**Hand-over after the visit to the filling-line builder**

They supply packing cells to bottling plants and buy on a framework tender: 500 units a year. They want a six-axis robot arm with a packing head that lifts twelve small bottles at once from a conveyor into a crate. Today people do this by hand, and the plants can't staff the shifts.

**The work**
- Bottles: 0.2 litre, 53 mm across, with crown caps 28.8 mm across. They stand three by four at 55 mm pitch, on the conveyor and in the crate.
- Load: 50 kg at the tool flange, head included, with its centre of mass up to 200 mm beyond the flange. Heavier heads will follow.
- Reach: at least 1.8 m from the upright axis to the wrist centre, with stations all round and no dead angle.
- A half turn at full reach and load in 2 s or less.
- Return to a taught place within 0.5 mm.
- No bottle may drop if power or air fails.

**Where it stands**
- Wet halls with splashing: IP54.
- Concrete floor, no pit. The footprint is at most 1.6 × 1.8 m, and the whole unit at most 1,200 kg, for their fork trucks.

**What it must fit**
- Tool flange to ISO 9409-1-100-6-M8.
- Their separate drive cabinet: 400 V motors, with leads that unplug at the robot. Taught positions must survive unplugging.
- Air at 6 bar.

**Tender conditions**
- ISO 10218-1. In particular, a runaway swing about the upright axis must be stopped mechanically from full speed, at full load and reach.
- Any drive motor can be changed on site with the arm standing.

**Price**
Middle of the market. Lifetime and quick repair count in the scoring, but an expensive machine won't win. Processes and suppliers are ours to choose.

The designer's answer:

## What the brief loads the arm with

The head will weigh about 11 kg and twelve full bottles about 5 kg, so the 50 kg rating, not this head, sizes the arm. The flange lies 175 mm from the wrist centre. The load can therefore act 175 + 200 = 375 mm from it, a moment of 50 × 9.81 × 0.375 = 184 Nm.

The worst holding case is the whole arm level with the tool pointing outward. The worst crash is a swing at full reach and speed.

## Links and layout

The shoulder stands 150 mm forward of J1 and 565 mm up. The lower arm is 870 mm long, and the wrist centre lies 1,016 mm forward and 170 mm above J3. Reach is 150 + 870 + √(1,016² + 170²) = 2,050 mm.

| Choice | Taken | Alternative, and why it loses |
|---|---|---|
| Shoulder | Direct reducer, no balancer | A spring balancer adds a wearing unit; the reducer carries the weight without it |
| Wrist motors | Three behind the elbow, driving concentric shafts | At the wrist, 12 kg of motors adds 12 × 9.81 × 1.03 = 121 Nm to J3, a tenth of its rating |
| Gripping | Rubber cuff closing under the cap | Suction drops the bottle when vacuum fails; fingers need joints at each of twelve necks |
| J1 stop | Sliding pin | A fixed 30 mm pin and 30 mm screw head lose 60 mm at 218 mm radius, about 16° of the circle |

## Six drives

Half a millimetre at the flange, over 2.2 m out, is less than one arc minute at J1. That calls for cycloidal reducers, with a strain-wave unit at J6. Link masses below are estimates.

| Axis | Need | Rated / peak, Nm | Ratio | Motor at top speed / limit, rpm |
|---|---|---|---|---|
| J1 | acceleration | 1,960 / 4,900 | 122 | 3,560 / 4,000 |
| J2 | about 2,900 Nm | 3,136 / 7,840 | 129 | 3,760 / 4,000 |
| J3 | about 1,020 Nm | 1,176 / 2,940 | 124 | 3,620 / 4,000 |
| J4 | 184 Nm from the load | 240 / 600 | 75.9 | 3,160 / 5,000 |
| J5 | 184 Nm from the load | 245 / 612 | 89.1 | 3,710 / 5,000 |
| J6 | load off its axis | 153 / 395 | 80 | 4,730 / 5,000 |

J2's need is 9.81 × (90 × 0.4 + 85 × 0.87 + 20 × 1.35 + 22 × 1.95 + 50 × 2.275). The wrist's 22 kg is too low: its iron head (about 14 kg) and two reducers (7 kg) nearly fill it. Before release, link masses must be taken from the model and the sums for J1 to J3 and the stop repeated. J6 holds 50 kg up to 153 / 490 = 0.31 m off its axis.

For J1, the inertia at full reach is 50 × 2.43² + 22 × 2.10² + 20 × 1.50² + 85 × 1.02² + 90 × 0.55² = 553 kg m², or about 600 with turret and covers. At peak torque it gains 4,900 / 600 = 8.2 rad/s². A half turn at 175°/s then takes 1.03 + 0.37 = 1.4 s.

## Three shafts through one forearm

The J4 shaft ends at its reducer in the elbow's nose. The J5 tube, 30 mm outside and 15 mm inside, and the 12 mm J6 rod run on to the wrist. Supported only at its ends, a 12 mm steel rod of 0.99 m whirls near 1,500 rpm, far below the 4,730 it must turn. Two needle bearings in the tube steady the rod, and one in the forearm's root steadies the tube. I estimate the pair's whirling speed at 6,900 rpm, still to be tested.

Idlers keep the J4 and J5 pinions to 63 mm across. They pass the motors' 80 mm pilot bores, so each motor comes out alone. The J6 motor sits on the forearm's axis and slides off a spline.

## Stopping a runaway swing

An M20 screw head under the turret pushes a flat pin along a slot in the base, which lets J1 pass a half turn either way. The drive's peak puts 4,900 / 0.218 = 22.5 kN on the pin. An aluminium tube at each end of its foot bears that, and folds in a crash.

The swing holds ½ × 600 × 3.05² = 2.8 kJ. I estimate 58 kN over 45 mm, or 2.6 kJ, for the tube; friction must take the rest. This assumes that the drive is cut off and its brake takes the rotor's energy: a drive still pushing at its peak would add 22.5 kN × 45 mm = 1.0 kJ. A runaway drive does just that, and its rotor and centre gear hold about ½ × (0.006 × 373² + 0.06 × 106²) = 0.8 kJ more. So before release the tubes must be made stronger, to take 2.8 + 1.0 + 0.8 = 4.6 kJ over the same 45 mm without help from friction or brake, and the pin with them: at 4.6 / 0.045 = 102 kN its neck would bear 102,000 × 22 / 2,400 = 935 MPa, and 42CrMo4 of this thickness yields near 700. Screw, stop cover, base, J1 bearings and floor anchors must be checked for at least that force. J2 and J3 meet rubber and polyurethane buffers 1° past their ranges. Whether these stop a runaway arm must still be calculated.

## Holding twelve necks

Each tulip is 50 mm across at 55 mm pitch. Its throat is 30.5 mm, and its mouth flares to 42 mm to catch a cap that stands off centre. At 4 bar a 42 mm piston pushes with 0.4 × 1,385 = 554 N and squeezes the cuff, which closes beneath the cap. The cuff also pushes the piston back.

The valve is powered to let go, and a check valve stands before it. Losing either supply leaves the grip closed. A pressure switch reports it.

## Pieces, materials and processes

At 500 a year, sand casting gives hollow links with bosses and ducts in one piece. Die-casting tools would not pay at these sizes, and weldments would need much fitting and stress relief. Castings get draft, roughly 3 to 6 mm of stock on machined faces and, in all but the yoke, cored rooms.

| Pieces | Material | Process |
|---|---|---|
| Base | cast iron | sand cast, machined |
| Turret, lower arm, wrist head | ductile iron | sand cast, machined |
| Elbow housing, forearm, yoke, hood, cable cover, elbow cover | aluminium A356 | sand cast, machined |
| Floor plate, connector panel, hood pan, cable cover back, J6 plate | steel S235 | laser cut, drilled or milled |
| Spur gears | 16MnCr5 | hobbed, case-hardened, ground |
| Shafts | 42CrMo4 | turned, ground |
| Head plates, posts, tulip caps, motor plate, yoke cheek | aluminium 6061 | laser cut or turned, machined |
| Tulip sleeves, pistons | acetal | turned |
| Cuffs | NBR | moulded |
| Cable stays | S355 | laser cut, bent |
| J1 stop pin | 42CrMo4 | sawn, milled |
| J1 crush tubes | aluminium 6063-T6 | sawn |

Beyond J3, where mass costs most torque, all castings but the wrist head are aluminium. The forearm's thinnest wall is 8 mm, at 116 mm outside diameter. Even J3's full peak gives only 2,940 Nm / 68.6 cm³ = 43 MPa there, against a yield of at least 165 MPa; fatigue at the bolt holes is still to be worked out.

Motors, reducers, bearings, seals, mitre gears, valve, connectors and hose are bought. The reducers' lengths and bolt circles must still be checked against the supplier's drawings. The spur flanks go to a gear grinder.

## Lines through turning joints

The harness rises through a 60 mm bore in J1, passes outside the J2 hub under a cover, climbs inside the lower arm and crosses J3 in a 42 mm liner. J3 twists it 153° each way over about 0.2 m, or 765°/m, against the 820°/m these lines bear.

Air and tool lines leave the elbow in a 60 mm hose that ends over the forearm; only the lines go on to the head. Four cells behind the connector panel keep the encoders counting while the cabinet is unplugged.

## Building and repairing it

1. Build the J1 drive into the turret, lay the stop pin in the base, join the two and set them on the plate.
2. Add the J2 reducer, both motors and the lower arm.
3. Build the elbow with its J3 drive on the bench and bolt it on.
4. Fit the J4 shaft, reducer and forearm, then slide in the wrist with its long shafts as one unit.
5. From behind, fit the J4 idler, the J5 wheel and idler, the motor plate and the three motors.
6. Lay the harness, close the covers on flange sealant, and add head and hose.

## Verdict on each target

| Target | Verdict |
|---|---|
| 500 a year, middle price | processes suit the volume; not costed, which the offer needs |
| Lifetime | not shown; reducers need a life sum for the packing cycle, harness and cuffs an endurance test |
| 50 kg, 200 mm beyond the flange | to be tested; J2 has at most 8% of rated torque to spare, before covers, hose and harness are counted, and its motor gives that torque continuously only at low speed; if the repeated sums pass 3,136 Nm at J2 or 1,176 Nm at J3, that axis needs a larger reducer |
| Reach 1.8 m | met, 2.05 m |
| Stations all round | met, ±180° |
| Half turn in 2 s | 1.4 s calculated; to be tested |
| Return within 0.5 mm | to be tested; no encoders at the joints' outputs, so the play of reducers and gears must first be summed at the flange |
| Bottles and pitch | met in size; grip to be tested |
| No drop on failure | not yet shown: the check valve traps the air, but leakage time is to be tested, and the buyer must say how long bottles may have to hang |
| IP54 | to be tested with dust and by splashing: joints and shafts have seals, and cable cover and elbow cover are bedded in flange sealant along their whole 5 mm edge. For that the cable cover's back runs round the cover's low corner, where a straight side between the screws would fall 7 mm short, and the elbow cover's floor slopes with the housing's, since a level one would meet it on only 1 to 2 mm in places. The hood's edge stands 17 mm off the J2 motor's seat and can't seal, so the motors and plugs under it are bought to IP54, as J3's are in the open |
| 1.6 × 1.8 m, 1,200 kg | met: 1.4 × 1.6 m, flat on the floor without a pit; 560 + 440 + 11 = 1,011 kg estimated. The plate has no fork pockets, so a safe lift by the base's four eyebolts must be worked out, or pockets added |
| Tool flange | met: 100 mm circle, six M8, 63 mm recess |
| Cabinet, air, kept positions | met at the robot: two plug-in connectors, a 6 bar inlet and backup cells; the buyer must confirm that the cabinet's amplifiers suit these motors and encoders |
| ISO 10218-1, with the J1 stop | stop not yet met: its tube takes 2.6 kJ where about 4.6 kJ is needed, and the cure needs a crash test; the rest is to be assessed together with the cabinet |
| Motor change on site | met for all six, but the arm must be slung or propped first, since each axis's brake is in its motor |

The model doesn't have the stronger J1 stop yet: it still shows the weaker crush tubes and stop pin.

These weak spots stay open, and the buyer must be asked whether the repairs among them suit the plants:
- After a crash, the turret must come off to change the stop pin, because it stands only 4 mm above it. The J1 reducer needs inspection then anyway.
- The harness has only 7% of its twist in hand at J3. Below 153 / 820 = 0.19 m of free length that is gone, so the length must be fixed on the drawing.
- The elbow cover's sealant must be renewed each time a wrist motor is changed.
- With the head's outside lines fitted, J4 and J6 may not reach their full ±360°. The usable range must be found on the first machine.

design.py (build123d, millimetres) builds the pieces and their assembly, and ends with product, the parts list, where each made piece names the folder of its shop programs. Its other words: bodies: what moves as one, the first standing still; joins: how the copies of a body hold; joints: a tree, each at 0 in the pose drawn; holds_by: the pair that keeps a setting, or hand, or load; stops: copies that meet at the end of a range; couples: gears, screws, belts and cables; followers: pushed along until they touch; order: each copy with the way it comes from, and how far; show: about six seconds of the product at work; pushed: stays until it is moved on; yearly: how many are made in a year; spec: the ratings, loads, sizes and flows of such a product; drives: what moves each axis; tools: tool points with their payload; harnesses: wires and cables with their ends, holds and runs, cut to length. Part 1 of 5:

FILE: design.py
"""Six-axis 50 kg robot with a twelve-bottle packing head, on its floor plate."""

import math
from collections import defaultdict
from dataclasses import dataclass, replace
from functools import cache

from build123d import *


# ---------------------------------------------------------------- standards

DRAFT, STOCK, LEAD_IN, DRILL_POINT = 1.5, 3, 0.5, 140
PRESS, SEAT = 0.02, 0.01  # interference of a press fit and of a small bearing's seat
SLIP, LARGE_SLIP = 0.04, 0.1  # play of a pilot, taken off the shaft
BACKLASH = 0.08  # of the module
PITCH = {3: 0.5, 4: 0.7, 5: 0.8, 6: 1, 8: 1.25, 10: 1.5, 12: 1.75, 16: 2, 20: 2.5}
CLEARANCE = {3: 3.4, 4: 4.5, 5: 5.5, 6: 6.6, 8: 9, 10: 11, 12: 13.5, 16: 17.5, 20: 22}
COUNTERBORE = {4: 8, 5: 10, 6: 11, 8: 15, 10: 18, 12: 20, 16: 26, 20: 40}
CAP_HEAD = {3: (5.5, 2.5), 4: (7, 3), 5: (8.5, 4), 6: (10, 5), 8: (13, 6), 10: (16, 8), 12: (18, 10), 16: (24, 14), 20: (30, 17)}
# DIN 471 on shafts and DIN 472 in bores: groove diameter, thickness, diameter of the free edge
CIRCLIPS = {10: (9.6, 1, 13.2), 12: (11.5, 1, 15.1), 25: (23.9, 1.2, 29.9), 45: (42.5, 1.75, 51.9),
            19: (19.8, 1, 16.4), 28: (29.4, 1.2, 23.6), 47: (49.5, 1.75, 40.7), 75: (78, 2.5, 64.8)}
CLIP_PLAY = 0.1
SLOT_PLAY = 0.8  # of a dowel along its slot, each way


def along_x(y=0, z=0):
    """An axis along X; places across it are (y, z)."""
    return Plane((0, y, z), (0, 1, 0), (1, 0, 0))


def along_y(z=0, x=0):
    """An axis along Y; places across it are (z, x)."""
    return Plane((x, 0, z), (0, 0, 1), (0, 1, 0))


def along_z(x=0, y=0):
    """An axis along Z; places across it are (x, y)."""
    return Plane((x, y, 0), (1, 0, 0), (0, 0, 1))


X, Y, Z = along_x(), along_y(), along_z()
CENTRE = [(0, 0)]


def polar(radius, angle, centre=(0, 0)):
    return centre[0] + radius * math.cos(math.radians(angle)), centre[1] + radius * math.sin(math.radians(angle))


def circle_of(count, diameter, first=0):
    return [polar(diameter / 2, first + 360 * k / count) for k in range(count)]


def corners(u, v, centre=(0, 0)):
    return [(centre[0] + a * u, centre[1] + b * v) for a, b in ((1, 1), (-1, 1), (-1, -1), (1, -1))]


def oblong(u0, u1, v0, v1, r):
    """The rounds of a rectangle with corner radius r."""
    return [(u1 - r, v1 - r, r), (u0 + r, v1 - r, r), (u0 + r, v0 + r, r), (u1 - r, v0 + r, r)]


def centred(wide, long, r):
    return oblong(-wide / 2, wide / 2, -long / 2, long / 2, r)


# ---------------------------------------------------------------- sketches and bodies


def outline(rounds, inset=0):
    """Lines and arcs drawn anticlockwise about rounds (u, v, radius); a number is a circle of that diameter."""
    if not isinstance(rounds, list):
        return Wire.make_circle(rounds / 2 - inset)
    rounds = [(Vector(u, v), r - inset) for u, v, r in rounds]
    sides = []
    for (a, ra), (b, rb) in zip(rounds, rounds[1:] + rounds[:1]):
        sides.append(math.degrees(math.atan2((b - a).Y, (b - a).X) - math.acos((ra - rb) / (b - a).length)))
    edges = []
    for k, (centre, r) in enumerate(rounds):
        start, sweep = sides[k - 1], (sides[k] - sides[k - 1]) % 360
        if r:
            edges.append(Edge.make_three_point_arc(*(centre + Vector(polar(r, start + sweep * t)) for t in (0, 0.5, 1))))
        after, r_after = rounds[(k + 1) % len(rounds)]
        edges.append(Edge.make_line(centre + Vector(polar(r, sides[k])), after + Vector(polar(r_after, sides[k]))))
    return Wire(edges)


def prism(axis, rounds, a, b, inset=0):
    """An outline extruded from a to b along the axis."""
    return Solid.extrude(Face(axis.offset(a) * outline(rounds, inset)), axis.z_dir * (b - a))


def spun(axis, profile):
    """A profile of (radius, height) revolved about the axis."""
    section = Face(Wire.make_polygon([axis.from_local_coords((r, 0, h)) for r, h in profile]))
    return Solid.revolve(section, 360, Axis(axis.origin, axis.z_dir))


def drafted(axis, rounds, low, parting, high, edge=0, inset=0, draft=DRAFT):
    """An outline drawn from the parting to both ends with draft; edge rounds the ends."""
    levels = sorted({low, parting, high})
    slope = math.tan(math.radians(draft))
    body = Solid.make_loft([axis.offset(h) * outline(rounds, inset + slope * abs(h - parting)) for h in levels], ruled=True)
    ends = [h for h in levels if h != parting]
    rims = [e for e in body.edges() if any(abs(axis.to_local_coords(e @ 0.5).Z - h) < 1e-4 for h in ends)]
    return body.fillet(edge, rims) if edge else body


def faceted(facets, edge, inset=0):
    """The body behind flat facets (point, outward direction), with rounded edges."""
    body = Solid.make_box(3000, 3000, 3000, Plane((-1500, -1500, -1500)))
    for point, outward in facets:
        body = body.split(Plane(point, z_dir=outward).offset(-edge), Keep.BOTTOM)
    return body.offset_3d([], edge - inset)


def flowing(rows, section, count=20):
    """A smooth loft along Z: section(z, *sizes) at even steps, on curves through the rows that don't overshoot."""
    rates = [[(q - p) / (b[0] - a[0]) for p, q in zip(a, b)] for a, b in zip(rows, rows[1:])]
    inner = [[2 * p * q / (p + q) if p * q > 0 else 0 for p, q in zip(a, b)] for a, b in zip(rates, rates[1:])]
    slopes, sections = [rates[0], *inner, rates[-1]], []
    for step in range(count):
        z = rows[0][0] + (rows[-1][0] - rows[0][0]) * step / (count - 1)
        k = sum(row[0] < z for row in rows[1:-1])
        h = rows[k + 1][0] - rows[k][0]
        t = (z - rows[k][0]) / h
        weights = (1 + 2 * t) * (1 - t) ** 2, t * t * (3 - 2 * t), h * t * (1 - t) ** 2, h * t * t * (t - 1)
        columns = zip(rows[k], rows[k + 1], slopes[k], slopes[k + 1])
        sections.append(section(*(sum(w * v for w, v in zip(weights, column)) for column in columns)))
    return Solid.make_loft(sections)


def cut(*solids):
    for solid in solids:
        add(solid, mode=Mode.SUBTRACT)


def machine(features):
    """Takes recesses and hole patterns out of the part being built."""
    cut(*(feature.solids() for feature in features))


# ---------------------------------------------------------------- features


@dataclass
class Recess:
    """A face, pocket or bore, cut from mouth to floor along an axis. A fit is bored to H7 and has a lead-in."""

    axis: Plane
    rounds: object
    mouth: float
    floor: float
    fit: bool = False
    spigot: float = 0  # the diameter of a spigot that is left standing in it

    def solids(self):
        lead = math.copysign(LEAD_IN, self.floor - self.mouth)
        if self.spigot:
            r, wide = self.spigot / 2, self.rounds / 2
            return [spun(self.axis, [(wide, self.floor), (r, self.floor), (r, self.mouth + lead), (r - LEAD_IN, self.mouth), (wide, self.mouth)])]
        if not self.fit:
            return [prism(self.axis, self.rounds, self.floor, self.mouth)]
        r = self.rounds / 2
        return [spun(self.axis, [(0, self.floor), (r, self.floor), (r, self.mouth + lead), (r + LEAD_IN, self.mouth), (0, self.mouth)])]


class Facing(Recess):
    """A recess that is open to one side at least."""


class Slot(Recess):
    """A recess whose flanks are a fit; it has a lead-in."""

    def solids(self):
        levels = (self.mouth, -LEAD_IN), (self.mouth + math.copysign(LEAD_IN, self.floor - self.mouth), 0), (self.floor, 0)
        return [Solid.make_loft([self.axis.offset(h) * outline(self.rounds, inset) for h, inset in levels], ruled=True)]


@dataclass
class Groove:
    """A circlip's groove in a bore."""

    axis: Plane
    bore: float
    mouth: float
    floor: float

    def solids(self):
        return [prism(self.axis, CIRCLIPS[self.bore][0], self.floor, self.mouth)]


@dataclass
class Holes:
    """A pattern of drilled, flat-bottomed, reamed, countersunk or tapped holes; floor is where the full size ends."""

    axis: Plane
    spots: list
    d: float
    mouth: float
    floor: float
    kind: str = "drill"

    @property
    def way(self):
        return math.copysign(1, self.floor - self.mouth)

    @property
    def drill(self):
        return self.d - PITCH[self.d] if self.kind == "tap" else self.d - 0.1 * (self.kind == "ream")

    @property
    def bottom(self):
        return self.floor + self.way * (2.5 * PITCH[self.d] if self.kind == "tap" else self.kind == "ream")

    def solids(self):
        r, core = self.d / 2, (self.drill if self.kind == "tap" else self.d) / 2
        tip = self.bottom + self.way * (self.kind != "flat") * core / math.tan(math.radians(DRILL_POINT / 2))
        entry = [(self.d + 1, self.mouth), (r, self.mouth + self.way * (r + 1))] if self.kind == "sink" else [(r, self.mouth)]
        profile = dict.fromkeys([(0, self.mouth), *entry, (r, self.floor), (core, self.floor), (core, self.bottom), (0, tip)])
        return [self.axis.location * Pos(*spot) * spun(Z, profile) for spot in self.spots]

    def threads(self):
        ends = [[list(self.axis.from_local_coords((*spot, h))) for h in (self.mouth, self.floor)] for spot in self.spots]
        return [{"male": False, "d": self.d, "pitch": PITCH[self.d], "from": a, "to": b} for a, b in ends if self.kind == "tap"]


class Mark(Holes):
    """A witness mark, drilled from a jig."""


@dataclass
class Screws:
    """A screwed joint: the heads bear at head, and the thread begins at joint."""

    axis: Plane
    spots: list
    size: int
    length: float
    head: float
    joint: float
    standard: str = "ISO4762"

    @property
    def way(self):
        return math.copysign(1, self.joint - self.head)

    @property
    def own(self):
        """The same joint in a round piece, whose axis is Z."""
        return replace(self, axis=Z)

    def clear(self):
        return Holes(self.axis, self.spots, CLEARANCE[self.size], self.head, self.joint + self.way * 0.5)

    def sunk(self, depth):
        return Holes(self.axis, self.spots, COUNTERBORE[self.size], self.head - self.way * depth, self.head, "flat")

    def tapped(self, floor=None):
        floor = self.head + self.way * (self.length + 2 * PITCH[self.size]) if floor is None else floor
        return Holes(self.axis, self.spots, self.size, self.joint, floor, "tap")

    def places(self):
        return [self.axis.location * Pos(*spot, self.head) * Rot(180 * (self.way > 0), 0, 0) for spot in self.spots]


@dataclass
class Turned:
    """A round piece along Z: from start, steps of (diameter, end) or cones of (diameter, end, last diameter), edges chamfered."""

    start: float
    outside: list
    inside: object = 0
    threads: tuple = ()  # (male, diameter, pitch, from, to)

    @property
    def end(self):
        return self.outside[-1][1]

    @property
    def bores(self):
        return self.inside if isinstance(self.inside, list) else [(self.inside, self.end)]

    def side(self, sign):
        """The outer (1) or inner (-1) contour as (radius, z)."""
        steps, z, points = self.outside if sign > 0 else self.bores, self.start, []
        sharp = {groove for groove, _, _ in CIRCLIPS.values()}
        for k, (d, end, *cone) in enumerate(steps):
            beside = [(steps[k - 1][2:] or steps[k - 1])[0] if k else None, steps[k + 1][0] if k + 1 < len(steps) else None]
            drops = [d if other is None else sign * (d - other) / 2 * (other not in sharp) for other in beside]
            first, last = (min(max(drop / 2, 0), LEAD_IN) * (sign > 0 or d > 11) for drop in drops)
            points += [(d / 2 - sign * first, z), (d / 2, z + first)]
            points += [(cone[0] / 2, end)] if cone else [(d / 2, end - last), (d / 2 - sign * last, end)]
            z = end
        return list(dict.fromkeys(points))

    def solid(self):
        return spun(Z, self.side(1) + self.side(-1)[::-1])


@dataclass
class Teeth:
    """Involute spur teeth of 20 degrees from low to high along Z, one tooth on +X."""

    module: float
    count: float
    low: float = 0
    high: float = 0

    @property
    def radius(self):
        return self.module * self.count / 2

    @property
    def tip(self):
        return self.module * (self.count + 2)

    def flank(self):
        """(radius, half the tooth's angle) from root to tip."""
        base, root = self.radius * math.cos(math.radians(20)), self.radius - 1.25 * self.module
        involute = lambda r: math.tan(math.acos(min(base / r, 1))) - math.acos(min(base / r, 1))
        half = (math.pi / 2 - BACKLASH) / self.count + involute(self.radius)
        radii = sorted({root, max(base, root), self.radius, self.tip / 2})
        return [(r, math.degrees(half - involute(r))) for r in radii]

    def solids(self):
        edges, flank = [], self.flank()
        for k in range(self.count):
            angle = 360 * k / self.count
            rise, fall = ([polar(r, angle + side * half) for r, half in flank] for side in (-1, 1))
            edges += [Edge.make_line(*side[:2]) for side in (rise, fall) if len(side) > 3]
            edges += [Edge.make_three_point_arc(*side[-3:]) for side in (rise, fall)]
            edges.append(Edge.make_line(rise[-1], fall[-1]))
            edges.append(Edge.make_line(fall[0], polar(flank[0][0], angle + 360 / self.count - flank[0][1])))
        gaps = Face(Wire.make_circle(self.tip), [Wire(edges)])
        return [Solid.extrude(Pos(0, 0, self.low) * gaps, (0, 0, self.high - self.low))]


class SplineBore(Teeth):
    """The bore that slides on a spline of these teeth."""

    def solids(self):
        room = Teeth(self.module + LARGE_SLIP / self.count, self.count, self.low, self.high)
        return (prism(Z, room.tip - 0.02, self.low, self.high) - room.solids()).solids()


@dataclass(frozen=True)
class Keyway:
    """A keyway through a bore, toward +X; reach is its floor's distance from the axis."""

    width: float
    reach: float

    def solids(self):
        return [Solid.make_box(self.reach, self.width, 1000, Plane((0, -self.width / 2, -500)))]

    def key(self, low, high):
        """The key of a bought unit's shaft."""
        return Solid.make_box(4, self.width - SLIP, high - low, Plane((self.reach - 4.3, (SLIP - self.width) / 2, low)))


@dataclass(frozen=True)
class Motor:
    """A flanged AC servo motor; its face is z = 0 and its shaft points to +Z."""

    name: str
    flange: float
    pilot: float
    circle: float
    screw: int
    thick: float
    length: float
    brake: float
    cap: tuple
    shaft: tuple
    keyway: Keyway
    draw: int
    kilograms: float

    def mounting(self, axis, face, way, turn=0):
        length = {6: 16, 8: 25, 12: 30}[self.screw]
        return Screws(axis, circle_of(4, self.circle, 45 + turn), self.screw, length, face - way * self.thick, face)

    def sockets(self):
        """The mouths of the power and encoder sockets: at the back of a small motor, on the side of a large one."""
        back = -self.length - self.brake
        if self.flange < 100:
            return Plane((35, 0, back - 4), (1, 0, 0), (0, 0, -1)), Plane((0, -10, back - self.cap[1] - 4), (1, 0, 0), (0, 0, -1))
        return along_x(0, back + 22).offset(self.flange / 2 + 4), along_x(0, back - 22).offset(self.cap[0] / 2 + 4)

    def draw_hole(self):
        return Holes(Z, CENTRE, self.draw, self.shaft[1], self.shaft[1] - 22, "tap")


# ---------------------------------------------------------------- axes
# Each link has X forward, Y to the robot's left and Z up, with its origin on its joint.

SHOULDER_X, SHOULDER_Z, ARM_LENGTH, ELBOW_RISE, FOREARM_LENGTH, FLANGE_FACE = 150, 565, 870, 170, 1016, 175
SWING, LEAN, DROOP, TOOL_TURN = -4, -24, 11, -15
PLATE_THICK = 25

BASE = Pos(0, 0, PLATE_THICK) * Rot(0, 0, 180 - SWING)
TURRET = BASE * Rot(0, 0, SWING)
ARM = TURRET * Pos(SHOULDER_X, 0, SHOULDER_Z) * Rot(0, LEAN, 0)
ELBOW = ARM * Pos(0, 0, ARM_LENGTH) * Rot(0, DROOP - LEAN, 0)
WRIST = ELBOW * Pos(FOREARM_LENGTH, 0, ELBOW_RISE)
YOKE = WRIST * Rot(0, 90 - DROOP, 0)
TOOL = YOKE * X.location * Rot(0, 0, TOOL_TURN)  # Z runs from the wrist centre down through the head

SHOULDER, ARM_TOP, ROLL = along_y(SHOULDER_Z, SHOULDER_X), along_y(ARM_LENGTH), along_x(0, ELBOW_RISE)

# ---------------------------------------------------------------- motors and bearings

SERVO = "AC servo motor 400 V {} kW at {} rpm, {} rpm at most, {} Nm at stall, with brake and absolute encoder, IP54"
MAIN_MOTOR = Motor(SERVO.format(4.5, 3000, 4000, 22), 174, 114.3, 200, 12, 15, 150, 45, (110, 45), (35, 44), Keyway(10, 20.8), 12, 22)
SHOULDER_MOTOR = replace(MAIN_MOTOR, name=SERVO.format(5.5, 3000, 4000, 30), length=187, kilograms=28)
ELBOW_MOTOR = Motor(SERVO.format(2.5, 3000, 4000, 12), 130, 110, 145, 8, 12, 135, 40, (90, 40), (24, 50), Keyway(8, 15.3), 8, 11)
WRIST_MOTOR = Motor(SERVO.format(1, 4000, 5000, 4), 90, 80, 100, 6, 9, 85, 28, (46, 22), (19, 30), Keyway(6, 12.3), 6, 4)
DRAW_WASHER = {6: (22, 2), 8: (28, 3), 12: (44, 4)}  # ISO 7094
BEARINGS = {698: (8, 19, 6), 6005: (25, 47, 12), 6009: (45, 75, 16), 6800: (10, 19, 5), 6802: (15, 24, 5), 6810: (50, 65, 7),
            6813: (65, 85, 10), 6816: (80, 100, 10), 6902: (15, 28, 7), 6908: (40, 62, 12)}
BEARING_FLANGES = {698: (22, 1.5)}
NEEDLE_BEARINGS = {12: (16, 14), 30: (37, 16)}  # drawn cups by their shaft: outside, width
NEEDLE_PLAY, CUP_PRESS = 0.03, 0.03  # a cup is oversize until it is pressed in
LIP = 0.3  # how much smaller a seal's lip is than its shaft
CORD, CORD_ROOM, CORD_DEPTH = 3, 8.4, 2.4  # an O-ring, and what its step adds to a pilot's diameter and takes of its depth
GASKET_FREE, GASKET_THICK = 1.2, 1
KEYS, KEY_LENGTH = {3: (1.8, 1.4), 4: (2.5, 1.8)}, 8  # DIN 6885 A by width: depth in shaft and hub. The wrist's shafts carry 11 Nm at most


def cord_step(axis, pilot, face, way):
    return Recess(axis, pilot + CORD_ROOM, face, face + way * CORD_DEPTH)


def cord_seat(axis, bore, face, way):
    """The recess of an O-ring that has no pilot inside it."""
    return Recess(axis, bore + 2 * CORD, face, face + way * CORD_DEPTH)


def dowel_slot(axis, spot, toward, d, mouth, floor):
    """The slot of a dowel that only clocks its piece; it points at the pilot or pin that centres the piece."""
    angle = math.degrees(math.atan2(toward[1] - spot[1], toward[0] - spot[0]))
    return Slot(axis, [(*polar(end, angle, spot), d / 2) for end in (-SLOT_PLAY, SLOT_PLAY)], mouth, floor)


def clip_steps(size, face, way, fit=PRESS):
    """The steps of a gear's seat up to the end of its circlip's groove, which lies this way from the gear's face."""
    groove, thick, _ = CIRCLIPS[size]
    low, high = sorted((face, face + way * (thick + CLIP_PLAY)))
    return (size + fit, low), (groove, high)


def bore_steps(size, face, way):
    """The same for a bearing's bore."""
    return clip_steps(size, face, way, 0)


def clip_groove(axis, bore, face, way):
    return Groove(axis, bore, face + way * (CIRCLIPS[bore][1] + CLIP_PLAY), face)


def key_width(diameter):
    return 3 if diameter <= 10 else 4


def key_seat(diameter, z):
    width = key_width(diameter)
    half = (KEY_LENGTH - width) / 2
    return Recess(X, [(0, z - half, width / 2), (0, z + half, width / 2)], diameter / 2 + 0.5, diameter / 2 - KEYS[width][0])


def keyway(bore):
    return Keyway(key_width(bore), bore / 2 + KEYS[key_width(bore)][1])


# ---------------------------------------------------------------- base and J1

PLATE = oblong(-700, 700, -800, 800, 10)
ANCHORS = corners(420, 480)  # M16 floor anchors are needed at full acceleration
BASE_FOOT, FOOT_HIGH = oblong(-267.5, 267.5, -275, 275, 30), 32
PAD, SOLE, SOLE_GASKET = 70, 5, 7  # the base stands on four faced pads, and a foam gasket shuts its underside
BASE_BODY = [(230, 90, 30), (85, 238, 30), (-85, 238, 30), (-230, 90, 30), (-230, -90, 30), (-85, -238, 30), (85, -238, 30), (230, -90, 30)]
BASE_WALL, BASE_SHOULDER, BASE_CEILING, BASE_TOP = 11, 105, 120, 150
BASE_SHELF, EYE_BOSS, HAUNCH = 20, 44, 14  # the shelf under the shoulder carries the reducer's seat out to the eyebolts' bosses
BASE_BOX = [(-200, 144, 10), (-270, 174, 10), (-337.8, 174, 10), (-337.8, -174, 10), (-270, -174, 10), (-200, -144, 10)]
BOX_HIGH, BOX_WINDOW, BOX_THROAT = 130, oblong(-162, 162, 24, 106, 10), oblong(-132, 132, 24, 106, 10)
PANEL, PANEL_FACE, PANEL_THICK = oblong(-176, 176, 6, 124, 6), -342, 6
EYES, EYE_SEAT = corners(170, 172), 110
FOOT_BOLTS = Screws(Z, corners(230, 237), 20, 50, 30, 0)
PANEL_SCREWS = Screws(X, [(y, z) for y in (-165, -62, 62, 165) for z in (15, 115)], 6, 16, PANEL_FACE - PANEL_THICK, PANEL_FACE)

# What the panel carries, as (y, z)
POWER_SOCKET, SIGNAL_SOCKET, AIR_INLET, EARTH_STUDS, BATTERY_BOX, BOARD_AT = (-100, 78), (25, 65), (-22, 38), [(-60, 37), (-115, 37)], (129, 65), (70, 65)
POWER_SPAN, SIGNAL_SPAN, SOCKET_ACROSS = 130, 83, 32  # between the screws of heavy-duty housings of sizes 24B and 10B
POWER_WINDOW, SIGNAL_WINDOW = oblong(-54, 54, -17.5, 17.5, 2), oblong(-17.5, 17.5, -30, 30, 2)
BATTERY_WINDOW, BOARD = oblong(-30, 30, -30, 30, 6), oblong(-20, 20, -32, 32, 2)
SOCKET_HOLES = corners(POWER_SPAN / 2, SOCKET_ACROSS / 2, POWER_SOCKET) + corners(SOCKET_ACROSS / 2, SIGNAL_SPAN / 2, SIGNAL_SOCKET)
SOCKET_SCREWS = Screws(X, SOCKET_HOLES, 4, 10, PANEL_FACE - PANEL_THICK - 5, PANEL_FACE - PANEL_THICK)
BATTERY_SCREWS = Screws(X, corners(25, 36, BATTERY_BOX), 4, 10, PANEL_FACE - PANEL_THICK - 5, PANEL_FACE - PANEL_THICK)
BOARD_HOLES, BOARD_RISE, BOARD_THICK = corners(15, 27), 8, 1.6
BOARD_SCREWS = Screws(along_x(*BOARD_AT), BOARD_HOLES, 3, 6, PANEL_FACE + BOARD_RISE + BOARD_THICK, PANEL_FACE + BOARD_RISE)
CELLS = corners(13.6, 13.6)

# The stop of J1: a screw's head under the turret pushes a flat pin, whose long foot slides under a cover, to the end of its slot, a degree past a half turn.
STOP_RADIUS, STOP_TRAVEL, STOP_FLOOR, STOP_TOP, STOP_COVER_TOP = 218, 33, 194, 224, 236
STOP_PIN, STOP_FOOT, STOP_HIGH = (16, 30), (30, 60), 60
CRUSH_TUBE, CRUSH_WALL, CRUSH_FREE, CRUSH_SOCKET, CRUSH_STROKE = 24, 3, 70, 8, 45
STOP_AXIS, CRUSH_AXIS, STOP_END = along_z(-STOP_RADIUS, 0), along_y((STOP_FLOOR + STOP_TOP) / 2), STOP_TRAVEL + STOP_FOOT[1] / 2 + CRUSH_FREE
STOP_CORNERS = [(19, 121), (-7, 147), (-19, 147)]  # the block's inner corners are cut off, so that the eyebolts can be turned in
STOP_BLOCK, STOP_COVER = ([(x, side * y, r) for side in (1, -1) for x, y in STOP_CORNERS[::side]] for r in (22, 16))
STOP_SLOTS = [centred(STOP_FOOT[0] + 0.4, 2 * STOP_END, 6.5), *(oblong(-17.5, 17.5, y, y + 12, 5.5) for y in (-STOP_END, STOP_END - 12))]
STOP_WINDOW = centred(STOP_PIN[0] + 1, STOP_PIN[1] + 2 * (STOP_TRAVEL + CRUSH_STROKE + 3), 3)
STOP_COVER_SCREWS = Screws(STOP_AXIS, corners(24, 15) + corners(24, 50) + corners(24, 85), 8, 25, STOP_COVER_TOP - 1, STOP_TOP, "ISO10642")

# Hollow cycloidal reducer, gears and pipe of J1
J1_CASE, J1_CARRIER, J1_PILOT, J1_SEAT, TURRET_FACE, DECK = 347, 260, 280, 145, 258, 338
J1_WHEEL, J1_PINION, J1_MOTOR_ANGLE = Teeth(3, 84, 280, 300), Teeth(3, 24, 37, 60), 238
J1_MOTOR = polar(J1_WHEEL.radius + J1_PINION.radius, J1_MOTOR_ANGLE)
J1_CARRIER_BOLTS = Screws(Z, circle_of(9, 190), 16, 50, BASE_CEILING, J1_SEAT)
J1_CASE_BOLTS = Screws(Z, circle_of(14, 316, J1_MOTOR_ANGLE)[1:], 12, 90, TURRET_FACE - 70, TURRET_FACE)
J1_MOTOR_BOLTS = MAIN_MOTOR.mounting(along_z(*J1_MOTOR), DECK, -1)
J1_PIPE_SCREWS = Screws(Z, circle_of(4, 90, 45), 6, 16, BASE_CEILING - 6, BASE_CEILING)
J1_PIPE, J3_PIPE, J3_PIPE_BORE = 70, 55, 48
CARRIER_RING, J3_CARRIER_RING = 110, 80  # O-rings that keep the grease inside the carriers' bolt circles

# ---------------------------------------------------------------- turret and J2

TURRET_DISC = [(0, 248), (216, 248), (218, 252), (218, 276), (213, 283), (198, 286), (192, 294), (186, 334), (176, 347), (0, 347)]
CHEEK = [(SHOULDER_Z, SHOULDER_X, 172), (300, 160, 20), (300, -20, 20)]
CHEEK_BOSS, CHEEK_LEFT, CHEEK_RIGHT = 336, 25, -45
TOWER, STOP_POST = oblong(300, 540, -138, 20, 20), oblong(400, 554, -114, -56, 14)
BUFFER_AT, BUFFER_SEAT, BUFFER, BUFFER_HIGH = (-85, 34), 548, 48, 35
DUCT_ROOT = [(308, 58, 22), (308, -110, 22), (372, -126, 22), (416, -80, 22), (404, 32, 22)]
DUCT, DUCT_END = [(314, 52, 20), (314, -36, 20), (358, -62, 20), (400, -32, 20), (400, 30, 20)], 215
TUNNEL = [(364, 30, 16), (364, -36, 16), (392, -20, 16), (390, 20, 16)]
MOTOR_PAD, PINION_BOSS = oblong(305, 360, -178, 6, 10), oblong(240, 330, -145, -27, 20)
TURRET_LUG, TURRET_LUG_FACE = oblong(250, 284, 140, 172, 8), 176
DOG_BOSS, J1_DOG = oblong(250, 330, 170, STOP_RADIUS + 24, 8), Screws(Z, [(STOP_RADIUS, 0)], 20, 30, TURRET_FACE, TURRET_FACE + 1)
FRONT_POST, FRONT_BUFFER = oblong(316, 386, 160, 243, 8), Plane((242.11, 34, 351), (0, 0, 1), (*polar(1, DRAFT), 0))
TUNNEL_WALL, TUNNEL_START, TURRET_GROMMET = oblong(330, 418, -62, 54, 12), -38, Plane((28.5, -48, 366), (1, 0, 0), (0, -1, 0))
J2_CASE, J2_CARRIER, J2_PILOT, J2_OUTPUT = 325, 245, 284, 115
J2_CASE_BOLTS = Screws(SHOULDER, circle_of(16, 308, 11.25), 12, 90, CHEEK_RIGHT, CHEEK_LEFT)
J2_MOTOR_BOLTS = SHOULDER_MOTOR.mounting(SHOULDER, CHEEK_RIGHT, 1)
J1_GREASE = Screws(Z, [(100, 65)], 8, 10, DECK, DECK - 1)
J2_GREASE = Screws(SHOULDER, circle_of(2, 230), 8, 10, CHEEK_RIGHT, CHEEK_RIGHT + 1)

COVER_WALL, PAN_THICK = 5, 6
HOOD_RIM, HOOD_TOP, HOOD_EDGE = DECK + PAN_THICK, 738, 22
HOOD = [((0, -26, 345), (0, 1, 0.03)), ((35, -35, 636), (-0.25, 0.9, 1)), ((0, 0, HOOD_TOP), (0, 0, 1)),
        ((-45, -120, 740), (-0.47, 0.04, 1)), ((-298, 0, 345), (-1, 0, 0.03)), ((-298, -120, 345), (-1, -0.55, 0.04)),
        ((-50, -205, 740), (-0.74, -0.68, 1)),
        ((0, -372, 345), (0, -1, 0.03)), ((0, -302, HOOD_TOP), (0, -1, 1)), ((282, 0, 345), (1, 0, 0.03)),
        ((205, 0, HOOD_TOP), (1, 0, 1)), ((0, 0, 280), (0, 0, -1))]
HOOD_NOTCH = [(SHOULDER_Z, SHOULDER_X, 176), (250, 310, 16), (250, -30, 16)]
HOOD_LUGS = [(-306, -85), (-220, -279), (-90, -380), (200, -380), (290, -140)]
HOOD_SCREWS = Screws(Z, HOOD_LUGS, 6, 16, HOOD_RIM + 10, HOOD_RIM)
PAN = [(292, -62, 10), (-308, -62, 10), (-308, -125, 10), (-222, -281, 10), (-154, -365, 10), (-90, -382, 10), (292, -382, 10)]
PAN_SCREWS = Screws(Z, [(20, -160), (85, -138), (135, -88), (24, -125)], 8, 20, HOOD_RIM, DECK)

CABLE_COVER = [(SHOULDER_Z, SHOULDER_X, 62), (470, 146, 26), (322, 8, 26), (360, -52, 26)]
DUCT_LUGS, BACK_LUGS = [(319, 53), (312, -36)], [(492, 194), (544, 45)]
CABLE_BACK = [CABLE_COVER[0], (*BACK_LUGS[0], 12), (*DUCT_LUGS[0], 12), CABLE_COVER[2], (*DUCT_LUGS[1], 12), CABLE_COVER[-1], (*BACK_LUGS[1], 12)]
CABLE_COVER_RIM, CABLE_COVER_TOP = DUCT_END + 6, 278
CABLE_COVER_SCREWS = Screws(Y, DUCT_LUGS + BACK_LUGS, 6, 12, CABLE_COVER_RIM + 6, CABLE_COVER_RIM)
DUCT_SCREWS = replace(CABLE_COVER_SCREWS, spots=DUCT_LUGS, length=20, joint=DUCT_END)
BACK_SCREWS = replace(CABLE_COVER_SCREWS, spots=BACK_LUGS)
COVER_BEVEL = Plane((30, CABLE_COVER_TOP, 420), (1, 0, 1), (-0.14, 1, 0.14))  # the face falls away above a ridge
COVER_BLANKS = Screws(COVER_BEVEL, [(-84, -24), (166, -58)], 6, 8, 0, -0.1, "ISO7380")  # they shut two threads for a user's clips

# ---------------------------------------------------------------- lower arm and J3

ARM_PARTING, ARM_FACE, ARM_WALL, ARM_EDGE = 139, 200, 9, 14
LOWER_HUB, LOWER_HUB_FACE, LOWER_HUB_TOP, UPPER_HUB, UPPER_HUB_FACE = 338, 53, 170, 244, 118
# Rows along the arm: height, half width, inner face, shoulder of the outer bevel, half width of the outer face
SHANK = [(50, 156, 60, 166, 80), (150, 114, 68, 174, 80), (240, 95, 86, 180, 80), (360, 87, 100, 188, 80), (480, 85, 103, 190, 80),
         (620, 87, 107, 190, 82), (720, 102, 117, 190, 97), (800, 115, 121, 190, 110), (870, 119, 121, 190, 114)]
# The inner wall is thickened from the hub to behind the dog of J2, which it carries and feeds
SHANK_ROOM = [(165, 100, 105, 176, 78), (240, 95, 105, 180, 80), *SHANK[3:6], (720, 98, 119, 190, 93), (778, 96, 122, 190, 91)]
CHANNEL, CHANNEL_ROOM, CABLE_ENTRY = [(0, 0, 70), (110, -58, 20), (110, 58, 20)], [(0, 0, 58), (190, -42, 18), (190, 42, 18)], 76
HORSESHOE, HORSESHOE_FLOOR = [(48, 100, 26), (-15, 62, 78), (-58, 0, 84), (-15, -62, 78), (48, -100, 26)], 140
LID_SEAT, LID_THICK = 202, 4
LOWER_LID, LOWER_PAD, LOWER_WINDOW = oblong(68, 234, -72, 72, 12), oblong(68, 260, -72, 72, 12), oblong(86, 212, -48, 48, 14)
UPPER_LID, UPPER_WINDOW = [(ARM_LENGTH, 0, 112), (758, 72, 14), (758, -72, 14)], [(ARM_LENGTH, 0, 88), (776, 44, 14), (776, -44, 14)]
LID_SPOTS = [polar(101, angle, (ARM_LENGTH, 0)) for angle in (-112, -64, -19, 19, 64, 112)] + [(757, -70), (757, 70)]
UPPER_LID_SCREWS = Screws(Y, LID_SPOTS, 6, 12, LID_SEAT + LID_THICK, LID_SEAT)
LID_PLUG, LID_PLUG_AT = 12, polar(80, -55, (ARM_LENGTH, 0))  # it shuts a hole through which the harness is looked at and greased
LOWER_LID_SCREWS = Screws(Y, corners(66, 61, (156, 0)), 6, 12, LID_SEAT + LID_THICK, LID_SEAT)
J2_CARRIER_BOLTS = Screws(Y, [polar(105, side * angle) for angle in (12, 72, 96, 120, 144, 168) for side in (1, -1)], 16, 50, 137, J2_OUTPUT)
J2_DOG = [(222, 28, 8), (262, 28, 8), (262, 68, 8)]  # one flank for each buffer, a degree past the range

# Hollow cycloidal reducer, gears and pipe of J3
J3_CASE, J3_CARRIER, J3_PILOT, J3_FACE, J3_OUTPUT, J3_WEB, J3_MOTOR_FACE = 250, 170, 199, 72, 128, 144, -58
J3_WHEEL, J3_PINION, J3_MOTOR_ANGLE = Teeth(2, 81, 48, 64), Teeth(2, 24, 105, 122), 125
J3_MOTOR = polar(J3_WHEEL.radius + J3_PINION.radius, J3_MOTOR_ANGLE)
J3_CARRIER_BOLTS = Screws(ARM_TOP, circle_of(9, 130), 12, 35, J3_WEB, J3_OUTPUT)
J3_CASE_BOLTS = Screws(Y, circle_of(14, 226, J3_MOTOR_ANGLE)[1:], 10, 50, J3_FACE + 33, J3_FACE)
J3_MOTOR_BOLTS = ELBOW_MOTOR.mounting(along_y(*J3_MOTOR), J3_MOTOR_FACE, 1)
J3_PIPE_SCREWS = Screws(ARM_TOP, circle_of(4, 74, 45), 5, 10, J3_WEB + 4, J3_WEB)
PINION_BEARING = 81  # from the motor's face; it stands 26 from the middle of the teeth
PINION_SHOULDER = PINION_BEARING + BEARINGS[6908][2]

# The stop of J3: a dog under the lower arm's hub meets a buffer on either flank of a lug on the elbow housing
J3_RANGE, OVERRUN = (-80, 225), 1  # counted from the forearm square to the lower arm
J3_DOG, J3_DOG_FACE, J3_DOG_FLANK = oblong(697, 738, -25, 25, 4), 89, 24.1
J3_STOP_RADIUS, J3_STOP_AT, J3_BUFFER, J3_BUFFER_HIGH, J3_LUG_TOP, J3_LUG_WEB = 150, 90, 40, 20, 110, oblong(104, 168, -34, 50, 10)
J3_LUG_AXIS, J3_LUG_ANGLE = Plane(Y.location * Rot(0, 0, sum(J3_RANGE) / 2)), 180 - (J3_RANGE[1] - J3_RANGE[0]) / 2 - OVERRUN


def on_lug(side, radius, depth=0):
    """A place at this depth behind one of the lug's flanks."""
    return polar(J3_DOG_FLANK + J3_BUFFER_HIGH + depth, side * (J3_LUG_ANGLE - 90), polar(radius, side * J3_LUG_ANGLE))


J3_LUG = [(*on_lug(side, J3_STOP_RADIUS + end * J3_BUFFER / 2, 6), 6) for side, end in ((-1, -1), (-1, 1), (1, 1), (1, -1))]
J3_BUFFERS = [Plane(J3_LUG_AXIS.location * Pos(*on_lug(side, J3_STOP_RADIUS), J3_STOP_AT) * Rot(0, 0, side * (J3_LUG_ANGLE + 90)) * Rot(0, 90 - DRAFT, 0)) for side in (1, -1)]

# ---------------------------------------------------------------- elbow and J4

ELBOW_SEAM, ELBOW_TOP, ELBOW_EDGE, NOSE, NOSE_FACE = -165, 295, 12, 190, 174
ELBOW_BODY = [((0, 90, 190), (0, 1, -0.3)), ((0, 90, 190), (0, 1, 0.42)), ((0, 0, 298), (0, 0.04, 1)), ((0, 0, 298), (0, -0.04, 1)),
              ((ELBOW_SEAM, 0, 282), (-0.84, 0.04, 1)), ((140, 0, 0), (1, 0.04, 0)), ((140, 0, 0), (1, -0.04, 0)), ((-230, 0, 0), (-1, 0, 0)),
              ((0, 0, -88), (0, -0.04, -1)), ((ELBOW_SEAM, 0, 282), (-0.84, -0.42, 1)),
              ((0, -25, 298), (0, -0.62, 1)), ((0, -182, 0), (0, -1, 0)), ((0, -182, 178), (0, -1, 0.8)), ((0, -182, 110), (0, -1, -0.42)),
              ((16, -58, 7), (1, -0.06, -1.2)), ((60, -182, 0), (1, -0.66, 0))]
ELBOW_SPINE = [(190, 120, 16), (-10, 20, 112), (-72, -210, 16), (190, -120, 16)]
ELBOW_COLLAR = [(78, 150, 12), (79, 192, 12), (48, 268, 12), (0, 281.5, 0), (0, -92, 0), (54, -78, 12)]
ELBOW_COVER = [((ELBOW_SEAM, 88, 150), (-0.2, 1, -0.108)), ((ELBOW_SEAM, 88, 150), (-0.42, 1, 0.29)), ((ELBOW_SEAM, 0, 268), (-1.05, -0.31, 1)),
               ((ELBOW_SEAM, 0, -88), (-0.3, -0.04, -1)), ((-328, 0, 0), (-1, 0, 0)), ((-328, 30, 45), (-1, 0.35, 0.33)), ((-130, 0, 0), (1, 0, 0)),
               ((ELBOW_SEAM, -182, 0), (-0.32, -1, 0)), ((ELBOW_SEAM, -182, 178), (-0.4, -1, 0.8)), ((ELBOW_SEAM, -182, 110), (-0.1, -1, -0.42))]
ELBOW_COVER_SCREWS = Screws(X, [(42, 263), (72, 118), (50, -75), (-88, -73), (-146, 55), (-62, 237)], 6, 16, ELBOW_SEAM - 6, ELBOW_SEAM)
HOSE_OUTLET, OUTLET_HOLE = Plane((-290, -80, 111.95), (1, 0, 1.05), ELBOW_COVER[2][1]), 52

# The wrist's gearbox in the elbow. Idlers keep the gears small, so each motor comes out alone, with its pinion, through its pilot bore
WRIST_WHEEL, WRIST_SPUR, WRIST_PINION, MOTOR_TURN = Teeth(1.5, 44, 2, 14), Teeth(1.5, 28, 0, 10), Teeth(1.5, 40), 218
IDLER_REACH = WRIST_WHEEL.radius + WRIST_SPUR.radius
J4_ANGLE, J5_ANGLE = MOTOR_TURN - 26, MOTOR_TURN + 26
J6_MOTOR = (0, ELBOW_RISE)
J4_MOTOR, J5_MOTOR = (polar(IDLER_REACH + WRIST_SPUR.radius + WRIST_PINION.radius, angle, J6_MOTOR) for angle in (J4_ANGLE, J5_ANGLE))
WRIST_MOTORS = {4: J4_MOTOR, 5: J5_MOTOR, 6: J6_MOTOR}
IDLER_SEATS = {n: along_x(*polar(IDLER_REACH, angle, J6_MOTOR)).offset(x) for n, angle, x in ((4, J4_ANGLE, 36), (5, J5_ANGLE, 16))}
IDLER_ROOM, IDLER_SCREW, IDLER_THREAD = 16, 25, 11  # between seat and head; the shoulder and thread of the screw that the idler runs on
IDLER_SOCKET = IDLER_SCREW - IDLER_ROOM
J4_BEARING, J4_WALL, J4_SPLINE, J4_NOSE = 44, 68, Teeth(1, 42, 125, 138), 38  # the J4 shaft slides into the reducer by its nose and spline
J4_SHOULDER = J4_BEARING + BEARINGS[6009][2]
MOTOR_PLATE, MOTOR_FACE, GEARBOX_FACE = [(*J6_MOTOR, 68), (*J4_MOTOR, 63), (*J5_MOTOR, 63)], -50, -36
MOTOR_ROOM = [(44, -68, 10), (44, 200, 10), (32, 254, 10), (*J4_MOTOR, 68), (-84, -66, 10)]
MOTOR_PLATE_SCREWS = Screws(X, [(-52, 216), (-76, 210), (-126, 86), (-111, 68), (22, 87), (33, 108)], 6, 25, MOTOR_FACE, GEARBOX_FACE)
PLATE_DOWELS = [(-64, 213), (27.5, 97.5)]
WRIST_MOTOR_SCREWS = {n: WRIST_MOTOR.mounting(along_x(*spot), MOTOR_FACE, 1, MOTOR_TURN) for n, spot in WRIST_MOTORS.items()}
J4_CASE, J4_OUTPUT, J4_BORE, J4_SEAT, J4_FACE = 170, 150, 60, 135, 190
J4_CASE_SCREWS = Screws(ROLL, circle_of(12, 160, 15), 5, 35, J4_SEAT + 25, J4_SEAT)
J3_GREASE = Screws(along_x(-10, J3_MOTOR[0]), CENTRE, 8, 10, J3_MOTOR[1] + 68, J3_MOTOR[1] + 67)
J4_GREASE = Screws(along_y(J4_MOTOR[1], 0), CENTRE, 8, 10, -180, -179)

# ---------------------------------------------------------------- forearm and wrist

FOREARM_COLLAR, FOREARM_FLANGE, FOREARM_END, SPIGOT, SPIGOT_END, WRIST_JOINT = 118, 215, 866, 100, -190, -150
FOREARM_START, FOREARM_HUB = 177, [(0, 171), (88, 171), (88, 208), (82, 221), (0, 221)]
FOREARM_OUTSIDE = [(0, 200), (57.5, 200), (58, 420), (61, 640), (64, 790), (64, 872), (0, 872)]
FOREARM_INSIDE = [(0, 120), (47, 120), (47, 220), (49, 240), (50, 420), (53, 640), (55, 780), (47, 805), (47, 920), (0, 920)]
FOREARM_CIRCLE = 139  # screws and a long bit pass straight along the tube
FOREARM_BOLTS, FOREARM_DOWEL = Screws(ROLL, circle_of(16, FOREARM_CIRCLE, 11.25), 6, 40, FOREARM_FLANGE, J4_FACE), (-FOREARM_CIRCLE / 2, 0)
WRIST_SCREW_ANGLES, WRIST_SCREW_X, WRIST_SCREW_RADIUS = [base + side * 11 for base in (45, 135, 225, 315) for side in (1, -1)], -172, 63
HEAD, HEAD_LEFT, HEAD_RIGHT, NECK = 170, 42, -80, 82
YOKE_OUTLINE, YOKE_INNER, YOKE_OUTER, YOKE_END, YOKE_RIGHT = [(0, 0, 59), (32, 108, 14), (-32, 108, 14)], 44, 112, 117, -100
YOKE_BAR, CHEEK_THICK = oblong(-43, 43, 88, 122.8, 12), 20
YOKE_POCKETS = [(0, -8, 35), (30, 17, 11), (-30, 17, 11)], oblong(-30, 30, 42, 84, 10)
RIGHT_CHEEK = [(0, 0, 58), (36, 121, 6), (-36, 121, 6)]
WRIST_COVER, WRIST_COVER_FACE = [(0, 0, 56), (0, 68, 47)], YOKE_OUTER + 6
WRIST_COVER_SCREWS = Screws(Y, [polar(49, angle) for angle in (0, -60, -120, 180)] + [(38, 62), (-38, 62), (24, 97), (-24, 97)], 5, 16, WRIST_COVER_FACE, YOKE_OUTER, "ISO7380")

# Gearing of the wrist. Mitre gears: module, teeth, face, front, back, hub, bore; their apex is z = 0
LARGE_FRONT, SMALL_FRONT = 30.5, 13
LARGE_MITRE, SMALL_MITRE = (2.5, 24, 10, LARGE_FRONT, 51, 32, 25), (2, 20, 8, SMALL_FRONT, 26, 19, 12)
J5_CASE, J5_PILOT, J5_CARRIER, J5_SEAT, J5_OUTPUT = 133, 113, 94, -66, -104
J5_CASE_SCREWS = Screws(Y, circle_of(12, 123, 15), 5, 25, J5_SEAT - 16, J5_SEAT)
J5_CARRIER_BOLTS = Screws(Y, circle_of(9, 72), 8, 20, J5_OUTPUT - 6, J5_OUTPUT)
# The yoke's bar ends in a tenon that points at J5. It clocks the cheek and slides along its slot, so that bearing and pilot alone set the distance;
# the bolts have 0.5 to spare all round, and their friction holds 2.5 times the peak torque of J5
TENON, TENON_END = 10, YOKE_RIGHT - 4
CHEEK_BOLTS = Screws(Y, [(z, 105) for z in (-28.5, -12, 12, 28.5)], 10, 40, YOKE_RIGHT - CHEEK_THICK, YOKE_RIGHT)
TRUNNION, TRUNNION_END, YOKE_SEAL = 50, 58, 7
# A needle bearing in the forearm's root steadies the J5 tube, and two in the tube steady the J6 rod: together they whirl at 6900 rpm, 1.45 times the rod's top speed
J5_TUBE, J6_ROD, STEADIES, TUBE_STEADY = 30, 12, (202, 768), 174
BUSH, BUSH_SEAT, BUSH_END = 100, 212, 234  # the bush of the tube's steady; its funnel leads the shafts in
# Two bearings locate the J6 rod both ways: their inner rings lie between its shoulder and its gear, the outer ones between the tube's shoulder and a snap ring
J6_JOURNAL, J6_SHOULDER, J6_RING = BEARINGS[6800][0], FOREARM_LENGTH - 40, FOREARM_LENGTH - 30
# Both long shafts are built into a sleeve on the bench, with their mitre gears, and slide into the wrist head's neck as one
SLEEVE, SLEEVE_FLANGE, SLEEVE_SEAT_END = 65, 81, -78
SLEEVE_SCREWS = Screws(X, circle_of(6, 73), 4, 16, WRIST_JOINT - 6, WRIST_JOINT)
J6_SPLINE = Teeth(0.5, 20, -19, -7)
WRIST_GREASE = Screws(along_z(0, 10), CENTRE, 8, 10, HEAD / 2 - 6, HEAD / 2 - 7)
SPUR_FLOOR, SPUR_FACE = 101, 104
SPUR_END = SPUR_FACE + WRIST_SPUR.high
IDLER, CHEEK_SHAFT = along_x(2 * WRIST_SPUR.radius), along_x(4 * WRIST_SPUR.radius)
IDLER_PIN, IDLER_SPACER = YOKE_END - 24.5, 1.4  # the pin stands in the yoke and in the J6 plate
J6_CASE, J6_PILOT, J6_OUTPUT, J6_SEAT, J6_FACE = 142, 60, 112, 127, 163
J6_PLATE = [(0, 0, 71), (104, -37, 8), (104, 37, 8)]
J6_PLATE_SCREWS = Screws(X, [(y, z) for y in (-38, 38, 72) for z in (-33, 33)], 6, 16, J6_SEAT - 6.5, YOKE_END)
J6_PLATE_DOWELS = [(-54, 14), (92, -33)]
J6_CASE_SCREWS = Screws(X, circle_of(8, 130), 5, 30, J6_SEAT + 22, J6_SEAT)

# Tool flange to ISO 9409-1-100-6-M8
FLANGE, FLANGE_RECESS, FLANGE_DOWEL = 125, 63, (50, 0)
FLANGE_SCREWS = Screws(Z, circle_of(6, 80, 15), 6, 16, J6_FACE + 4, J6_FACE)
OUTPUT_DOWEL = polar(40, 45)
TOOL_BOLTS = Screws(Z, circle_of(6, 100, 30), 8, 25, FLANGE_FACE + 15, FLANGE_FACE)

# ---------------------------------------------------------------- packing head and hose

TOP_PLATE, TOP_PLATE_AT, HEAD_PLATE = oblong(-82, 82, -108, 108, 10), 250, 10
MANIFOLD, LID_AT, MANIFOLD_AT, MANIFOLD_THICK = oblong(-98, 98, -124, 124, 10), 335, 346, 20
MANIFOLD_END = MANIFOLD_AT + MANIFOLD_THICK
TULIP_PITCH, TULIP, GRIP_STROKE = 55, 50, 7  # for 0.2 litre bottles, 53 across
CAP_END, CAP_RING, PISTON_RING = 34, 30, 42  # the cap's face, and the O-rings on both sides of the air chamber

PISTON, CUFF_BORE, THROAT = 42, 40, 30.5  # the throat passes a 26 mm crown finish with its crimped cap of 28.8
TULIPS = [(TULIP_PITCH * i, TULIP_PITCH * (j - 1.5)) for i in (-1, 0, 1) for j in range(4)]
POSTS, CENTRING_PINS = corners(70, 55), [(86, 112), (-86, -112)]
SPACER_SCREWS = Screws(Z, circle_of(4, 66, 45), 8, 25, TOP_PLATE_AT + HEAD_PLATE, TOP_PLATE_AT)
SPACER_DOWELS = circle_of(2, 66)
POST_TOP_SCREWS = Screws(Z, POSTS, 8, 25, TOP_PLATE_AT, TOP_PLATE_AT + HEAD_PLATE)
POST_FOOT_SCREWS = Screws(Z, POSTS, 8, 35, MANIFOLD_AT + 11, LID_AT)
MANIFOLD_SCREWS = Screws(Z, corners(84, 85) + corners(28, 110) + [(84, 0), (-84, 0)], 6, 20, LID_AT, MANIFOLD_AT)
AIR_WAYS = [[(x, -82.5, 5), (x, 82.5, 5)] for x in (-TULIP_PITCH, 0, TULIP_PITCH)] + [[(-TULIP_PITCH, 0, 5), (TULIP_PITCH, 0, 5)]]
VALVE_SCREWS = Screws(Z, [(14, 22), (-14, -22)], 4, 40, LID_AT - 34, LID_AT)
VALVE_INLET = Holes(along_y(18), CENTRE, 10, 28, 18, "tap")
SWITCH_AT, REGULATOR_AT = (-TULIP_PITCH, -14), (58, 86)
REGULATOR_SCREWS = Screws(along_z(*REGULATOR_AT), [(-9, 6), (9, 6)], 4, 16, TOP_PLATE_AT, TOP_PLATE_AT + HEAD_PLATE)

HOSE, HOSE_BORE, HOSE_POST, HOSE_REST = 60, 52, (10, 10), (96, 14)
HOSE_COLLAR = Plane((130, -50, 508), (0, 1, 0), (1, 0, -0.1))
HOSE_REAR = [(-380, -98, 232), (-342, -80, 338), (-227, -62, 425), (-67, -52, 488)]
# Hose, end clamp and bar stay inside the cone round the forearm that wrist and head can't reach at any J4, J5 and J6.
# So the hose ends over the forearm, and only its braided lines go on down the far side
HOSE_FRONT = [(268, -32, 469), (436, 12, 388), (585, 46, 337), (668, 34, 307)]
HOSE_END = Plane((722, 0, 273), z_dir=(0.65, -0.55, -0.52))
HOSE_MOUTH = (HOSE_BORE / 2 - 8, 0)  # where the end clamp's insert grips the lines
# A bar beside the forearm holds the hose's front end
BOOM, BOOM_SEAT, BOOM_HIGH, BOOM_START, BOOM_END, BOOM_PAD = 25, -110, 200, 116, 685, oblong(176, 224, 100, 173, 10)
BOOM_AXIS = along_x(BOOM_SEAT - BOOM / 2, BOOM_HIGH)
BOOM_SCREWS = Screws(Y, [(BOOM_HIGH, x) for x in (128, 158)], 8, 40, BOOM_SEAT - BOOM, BOOM_SEAT)

# ---------------------------------------------------------------- outlets of the grease baths


def radial(axis, radius, angle, height):
    """A plane on a round face, looking outward."""
    origin = axis.from_local_coords((*polar(radius, angle), height))
    return Plane(origin, axis.z_dir, origin - axis.offset(height).origin)


J1_VENT, J3_VENT, WRIST_VENT = radial(Z, 191, 200, 298), radial(Y, 126.5, 189, 54), radial(Y, 84.5, 100, 10)
J4_VENT = Plane((10, 83.7, 205), (1, 0, 0), ELBOW_BODY[1][1])
J4_REDUCER_VENT = Plane((122, -10, 297.6), (1, 0, 0), ELBOW_BODY[3][1])
YOKE_GREASE, YOKE_VENT = radial(Y, 58.6, -120, 72), Plane((108, -6, -41.3), (1, 0, 0), (0, *polar(1, 270 - DRAFT)))

# ---------------------------------------------------------------- witness marks; each pair lines up at its axis's zero

ZERO_MARKS = {
    "J1": {"Base": radial(Z, 254, 180, 214), "Turret": radial(Z, 218, 180, 266)},
    "J2": {"Turret": radial(SHOULDER, 167.5, 90, 18), "Lower arm": radial(Y, 167, 90, 60)},
    "J3": {"Lower arm": radial(ARM_TOP, 121.6, 75, 124), "Elbow housing": along_y(*polar(140, 75)).offset(J3_LUG_TOP)},
    "J4": {"Elbow housing": radial(ROLL, NOSE / 2, 90, 168), "Forearm": radial(Z, 88, 90, 184)},
    "J5": {"Wrist head": along_y(*polar(65, -60)).offset(HEAD_LEFT), "Yoke": radial(Y, 58.8, -60, 50)},
    "J6": {"J6 plate": radial(X, J6_CASE / 2, 180, 122), "Tool flange": radial(Z, FLANGE / 2, 180, 167)}}

# ---------------------------------------------------------------- cable stays

STAY_WIDE, STAY_BAR, STAY_THICK, STAY_BACK, STAY_TOE, STAY_TIE = 16, 44, 3, 16, 9, 28
BASE_STAY = Screws(Z, [(-170, 32)], 6, 12, 86 - STAY_THICK, 86)
TURRET_STAY = Screws(Z, [(52, -86)], 6, 12, DECK + STAY_THICK, DECK)
COVER_STAY = Screws(Y, [(432, 76)], 6, 10, CABLE_COVER_RIM + STAY_THICK, CABLE_COVER_RIM)
ARM_STAY = Screws(Y, [(146, 27)], 6, 12, 137 + STAY_THICK, 137)
ARM_EARTH = Screws(Y, [(140, -29)], 6, 17, ARM_STAY.joint + 1, ARM_STAY.joint)
ELBOW_STAY = Screws(X, [(46, -36)], 6, 12, ELBOW_SEAM - STAY_THICK, ELBOW_SEAM)
YOKE_STAY = Screws(Y, [(0, 62)], 6, 12, YOKE_RIGHT - CHEEK_THICK - STAY_THICK, YOKE_RIGHT - CHEEK_THICK)
HEAD_STAY = Screws(Z, [(-66, -12)], 6, 12, TOP_PLATE_AT - STAY_THICK, TOP_PLATE_AT)
GROMMET = Plane((-105, -125.3, -25), (1, 0, 0), ELBOW_BODY[13][1])

# ---------------------------------------------------------------- castings: outer bodies and the rooms in them


def stock_beyond(point, outward, pull):
    """All that lies beyond the stock of a machined face; the stock thickens toward the parting for draft."""
    rise, ridge = math.tan(math.radians(1)), 2 * STOCK - 0.2
    roof = [(-600, ridge - 600 * rise), (0, ridge), (600, ridge - 600 * rise), (600, 200), (-600, 200)]
    frame = Plane(point, pull, Vector(pull).cross(Vector(outward)))
    return Solid.extrude(Face(frame.offset(-600) * Wire.make_polygon(roof)), frame.z_dir * 1200)


@cache
def base_body():
    with BuildPart() as body:
        add(drafted(Z, BASE_FOOT, SOLE, SOLE, FOOT_HIGH, 6))
        add([drafted(along_z(*spot), PAD, -STOCK, SOLE, SOLE) for spot in FOOT_BOLTS.spots])
        add(drafted(Z, BASE_BODY, SOLE, SOLE, BASE_SHOULDER, 10, draft=3))
        add(drafted(Z, BASE_BOX, SOLE, SOLE, BOX_HIGH, 4))
        add(drafted(STOP_AXIS, STOP_BLOCK, 20, 20, STOP_TOP + STOCK, 2))
        add(spun(Z, [(0, 90), (206, 90), (180, 128), (172, BASE_TOP + STOCK), (0, BASE_TOP + STOCK)]))
        add([drafted(along_z(*spot), 54, 20, 20, EYE_SEAT + STOCK, 3, draft=3) for spot in EYES])
    return body.part


@cache
def base_room():
    shelf, r = BASE_SHOULDER - BASE_SHELF, EYE_BOSS / 2
    boss = [(0, -10), (r, -10), (r, shelf - HAUNCH), (r + HAUNCH, shelf), (r + HAUNCH, 130), (0, 130)]
    with BuildPart() as room:
        add(drafted(Z, BASE_BODY, -STOCK, -STOCK, shelf, 6, BASE_WALL, 3))
        add(spun(Z, [(0, 80), (180, 80), (154, BASE_CEILING - STOCK), (32, BASE_CEILING - STOCK), (32, 160), (0, 160)]))
        add(prism(X, BOX_WINDOW, -360, -270))
        add(prism(X, BOX_THROAT, -270, -206))
        add(prism(X, oblong(-132, 132, 24, 92, 10), -206, -180))
        cut([spun(along_z(*spot), boss) for spot in EYES], prism(along_z(*BASE_STAY.spots[0]), 26, BASE_STAY.joint - STOCK, 130))
    return room.part
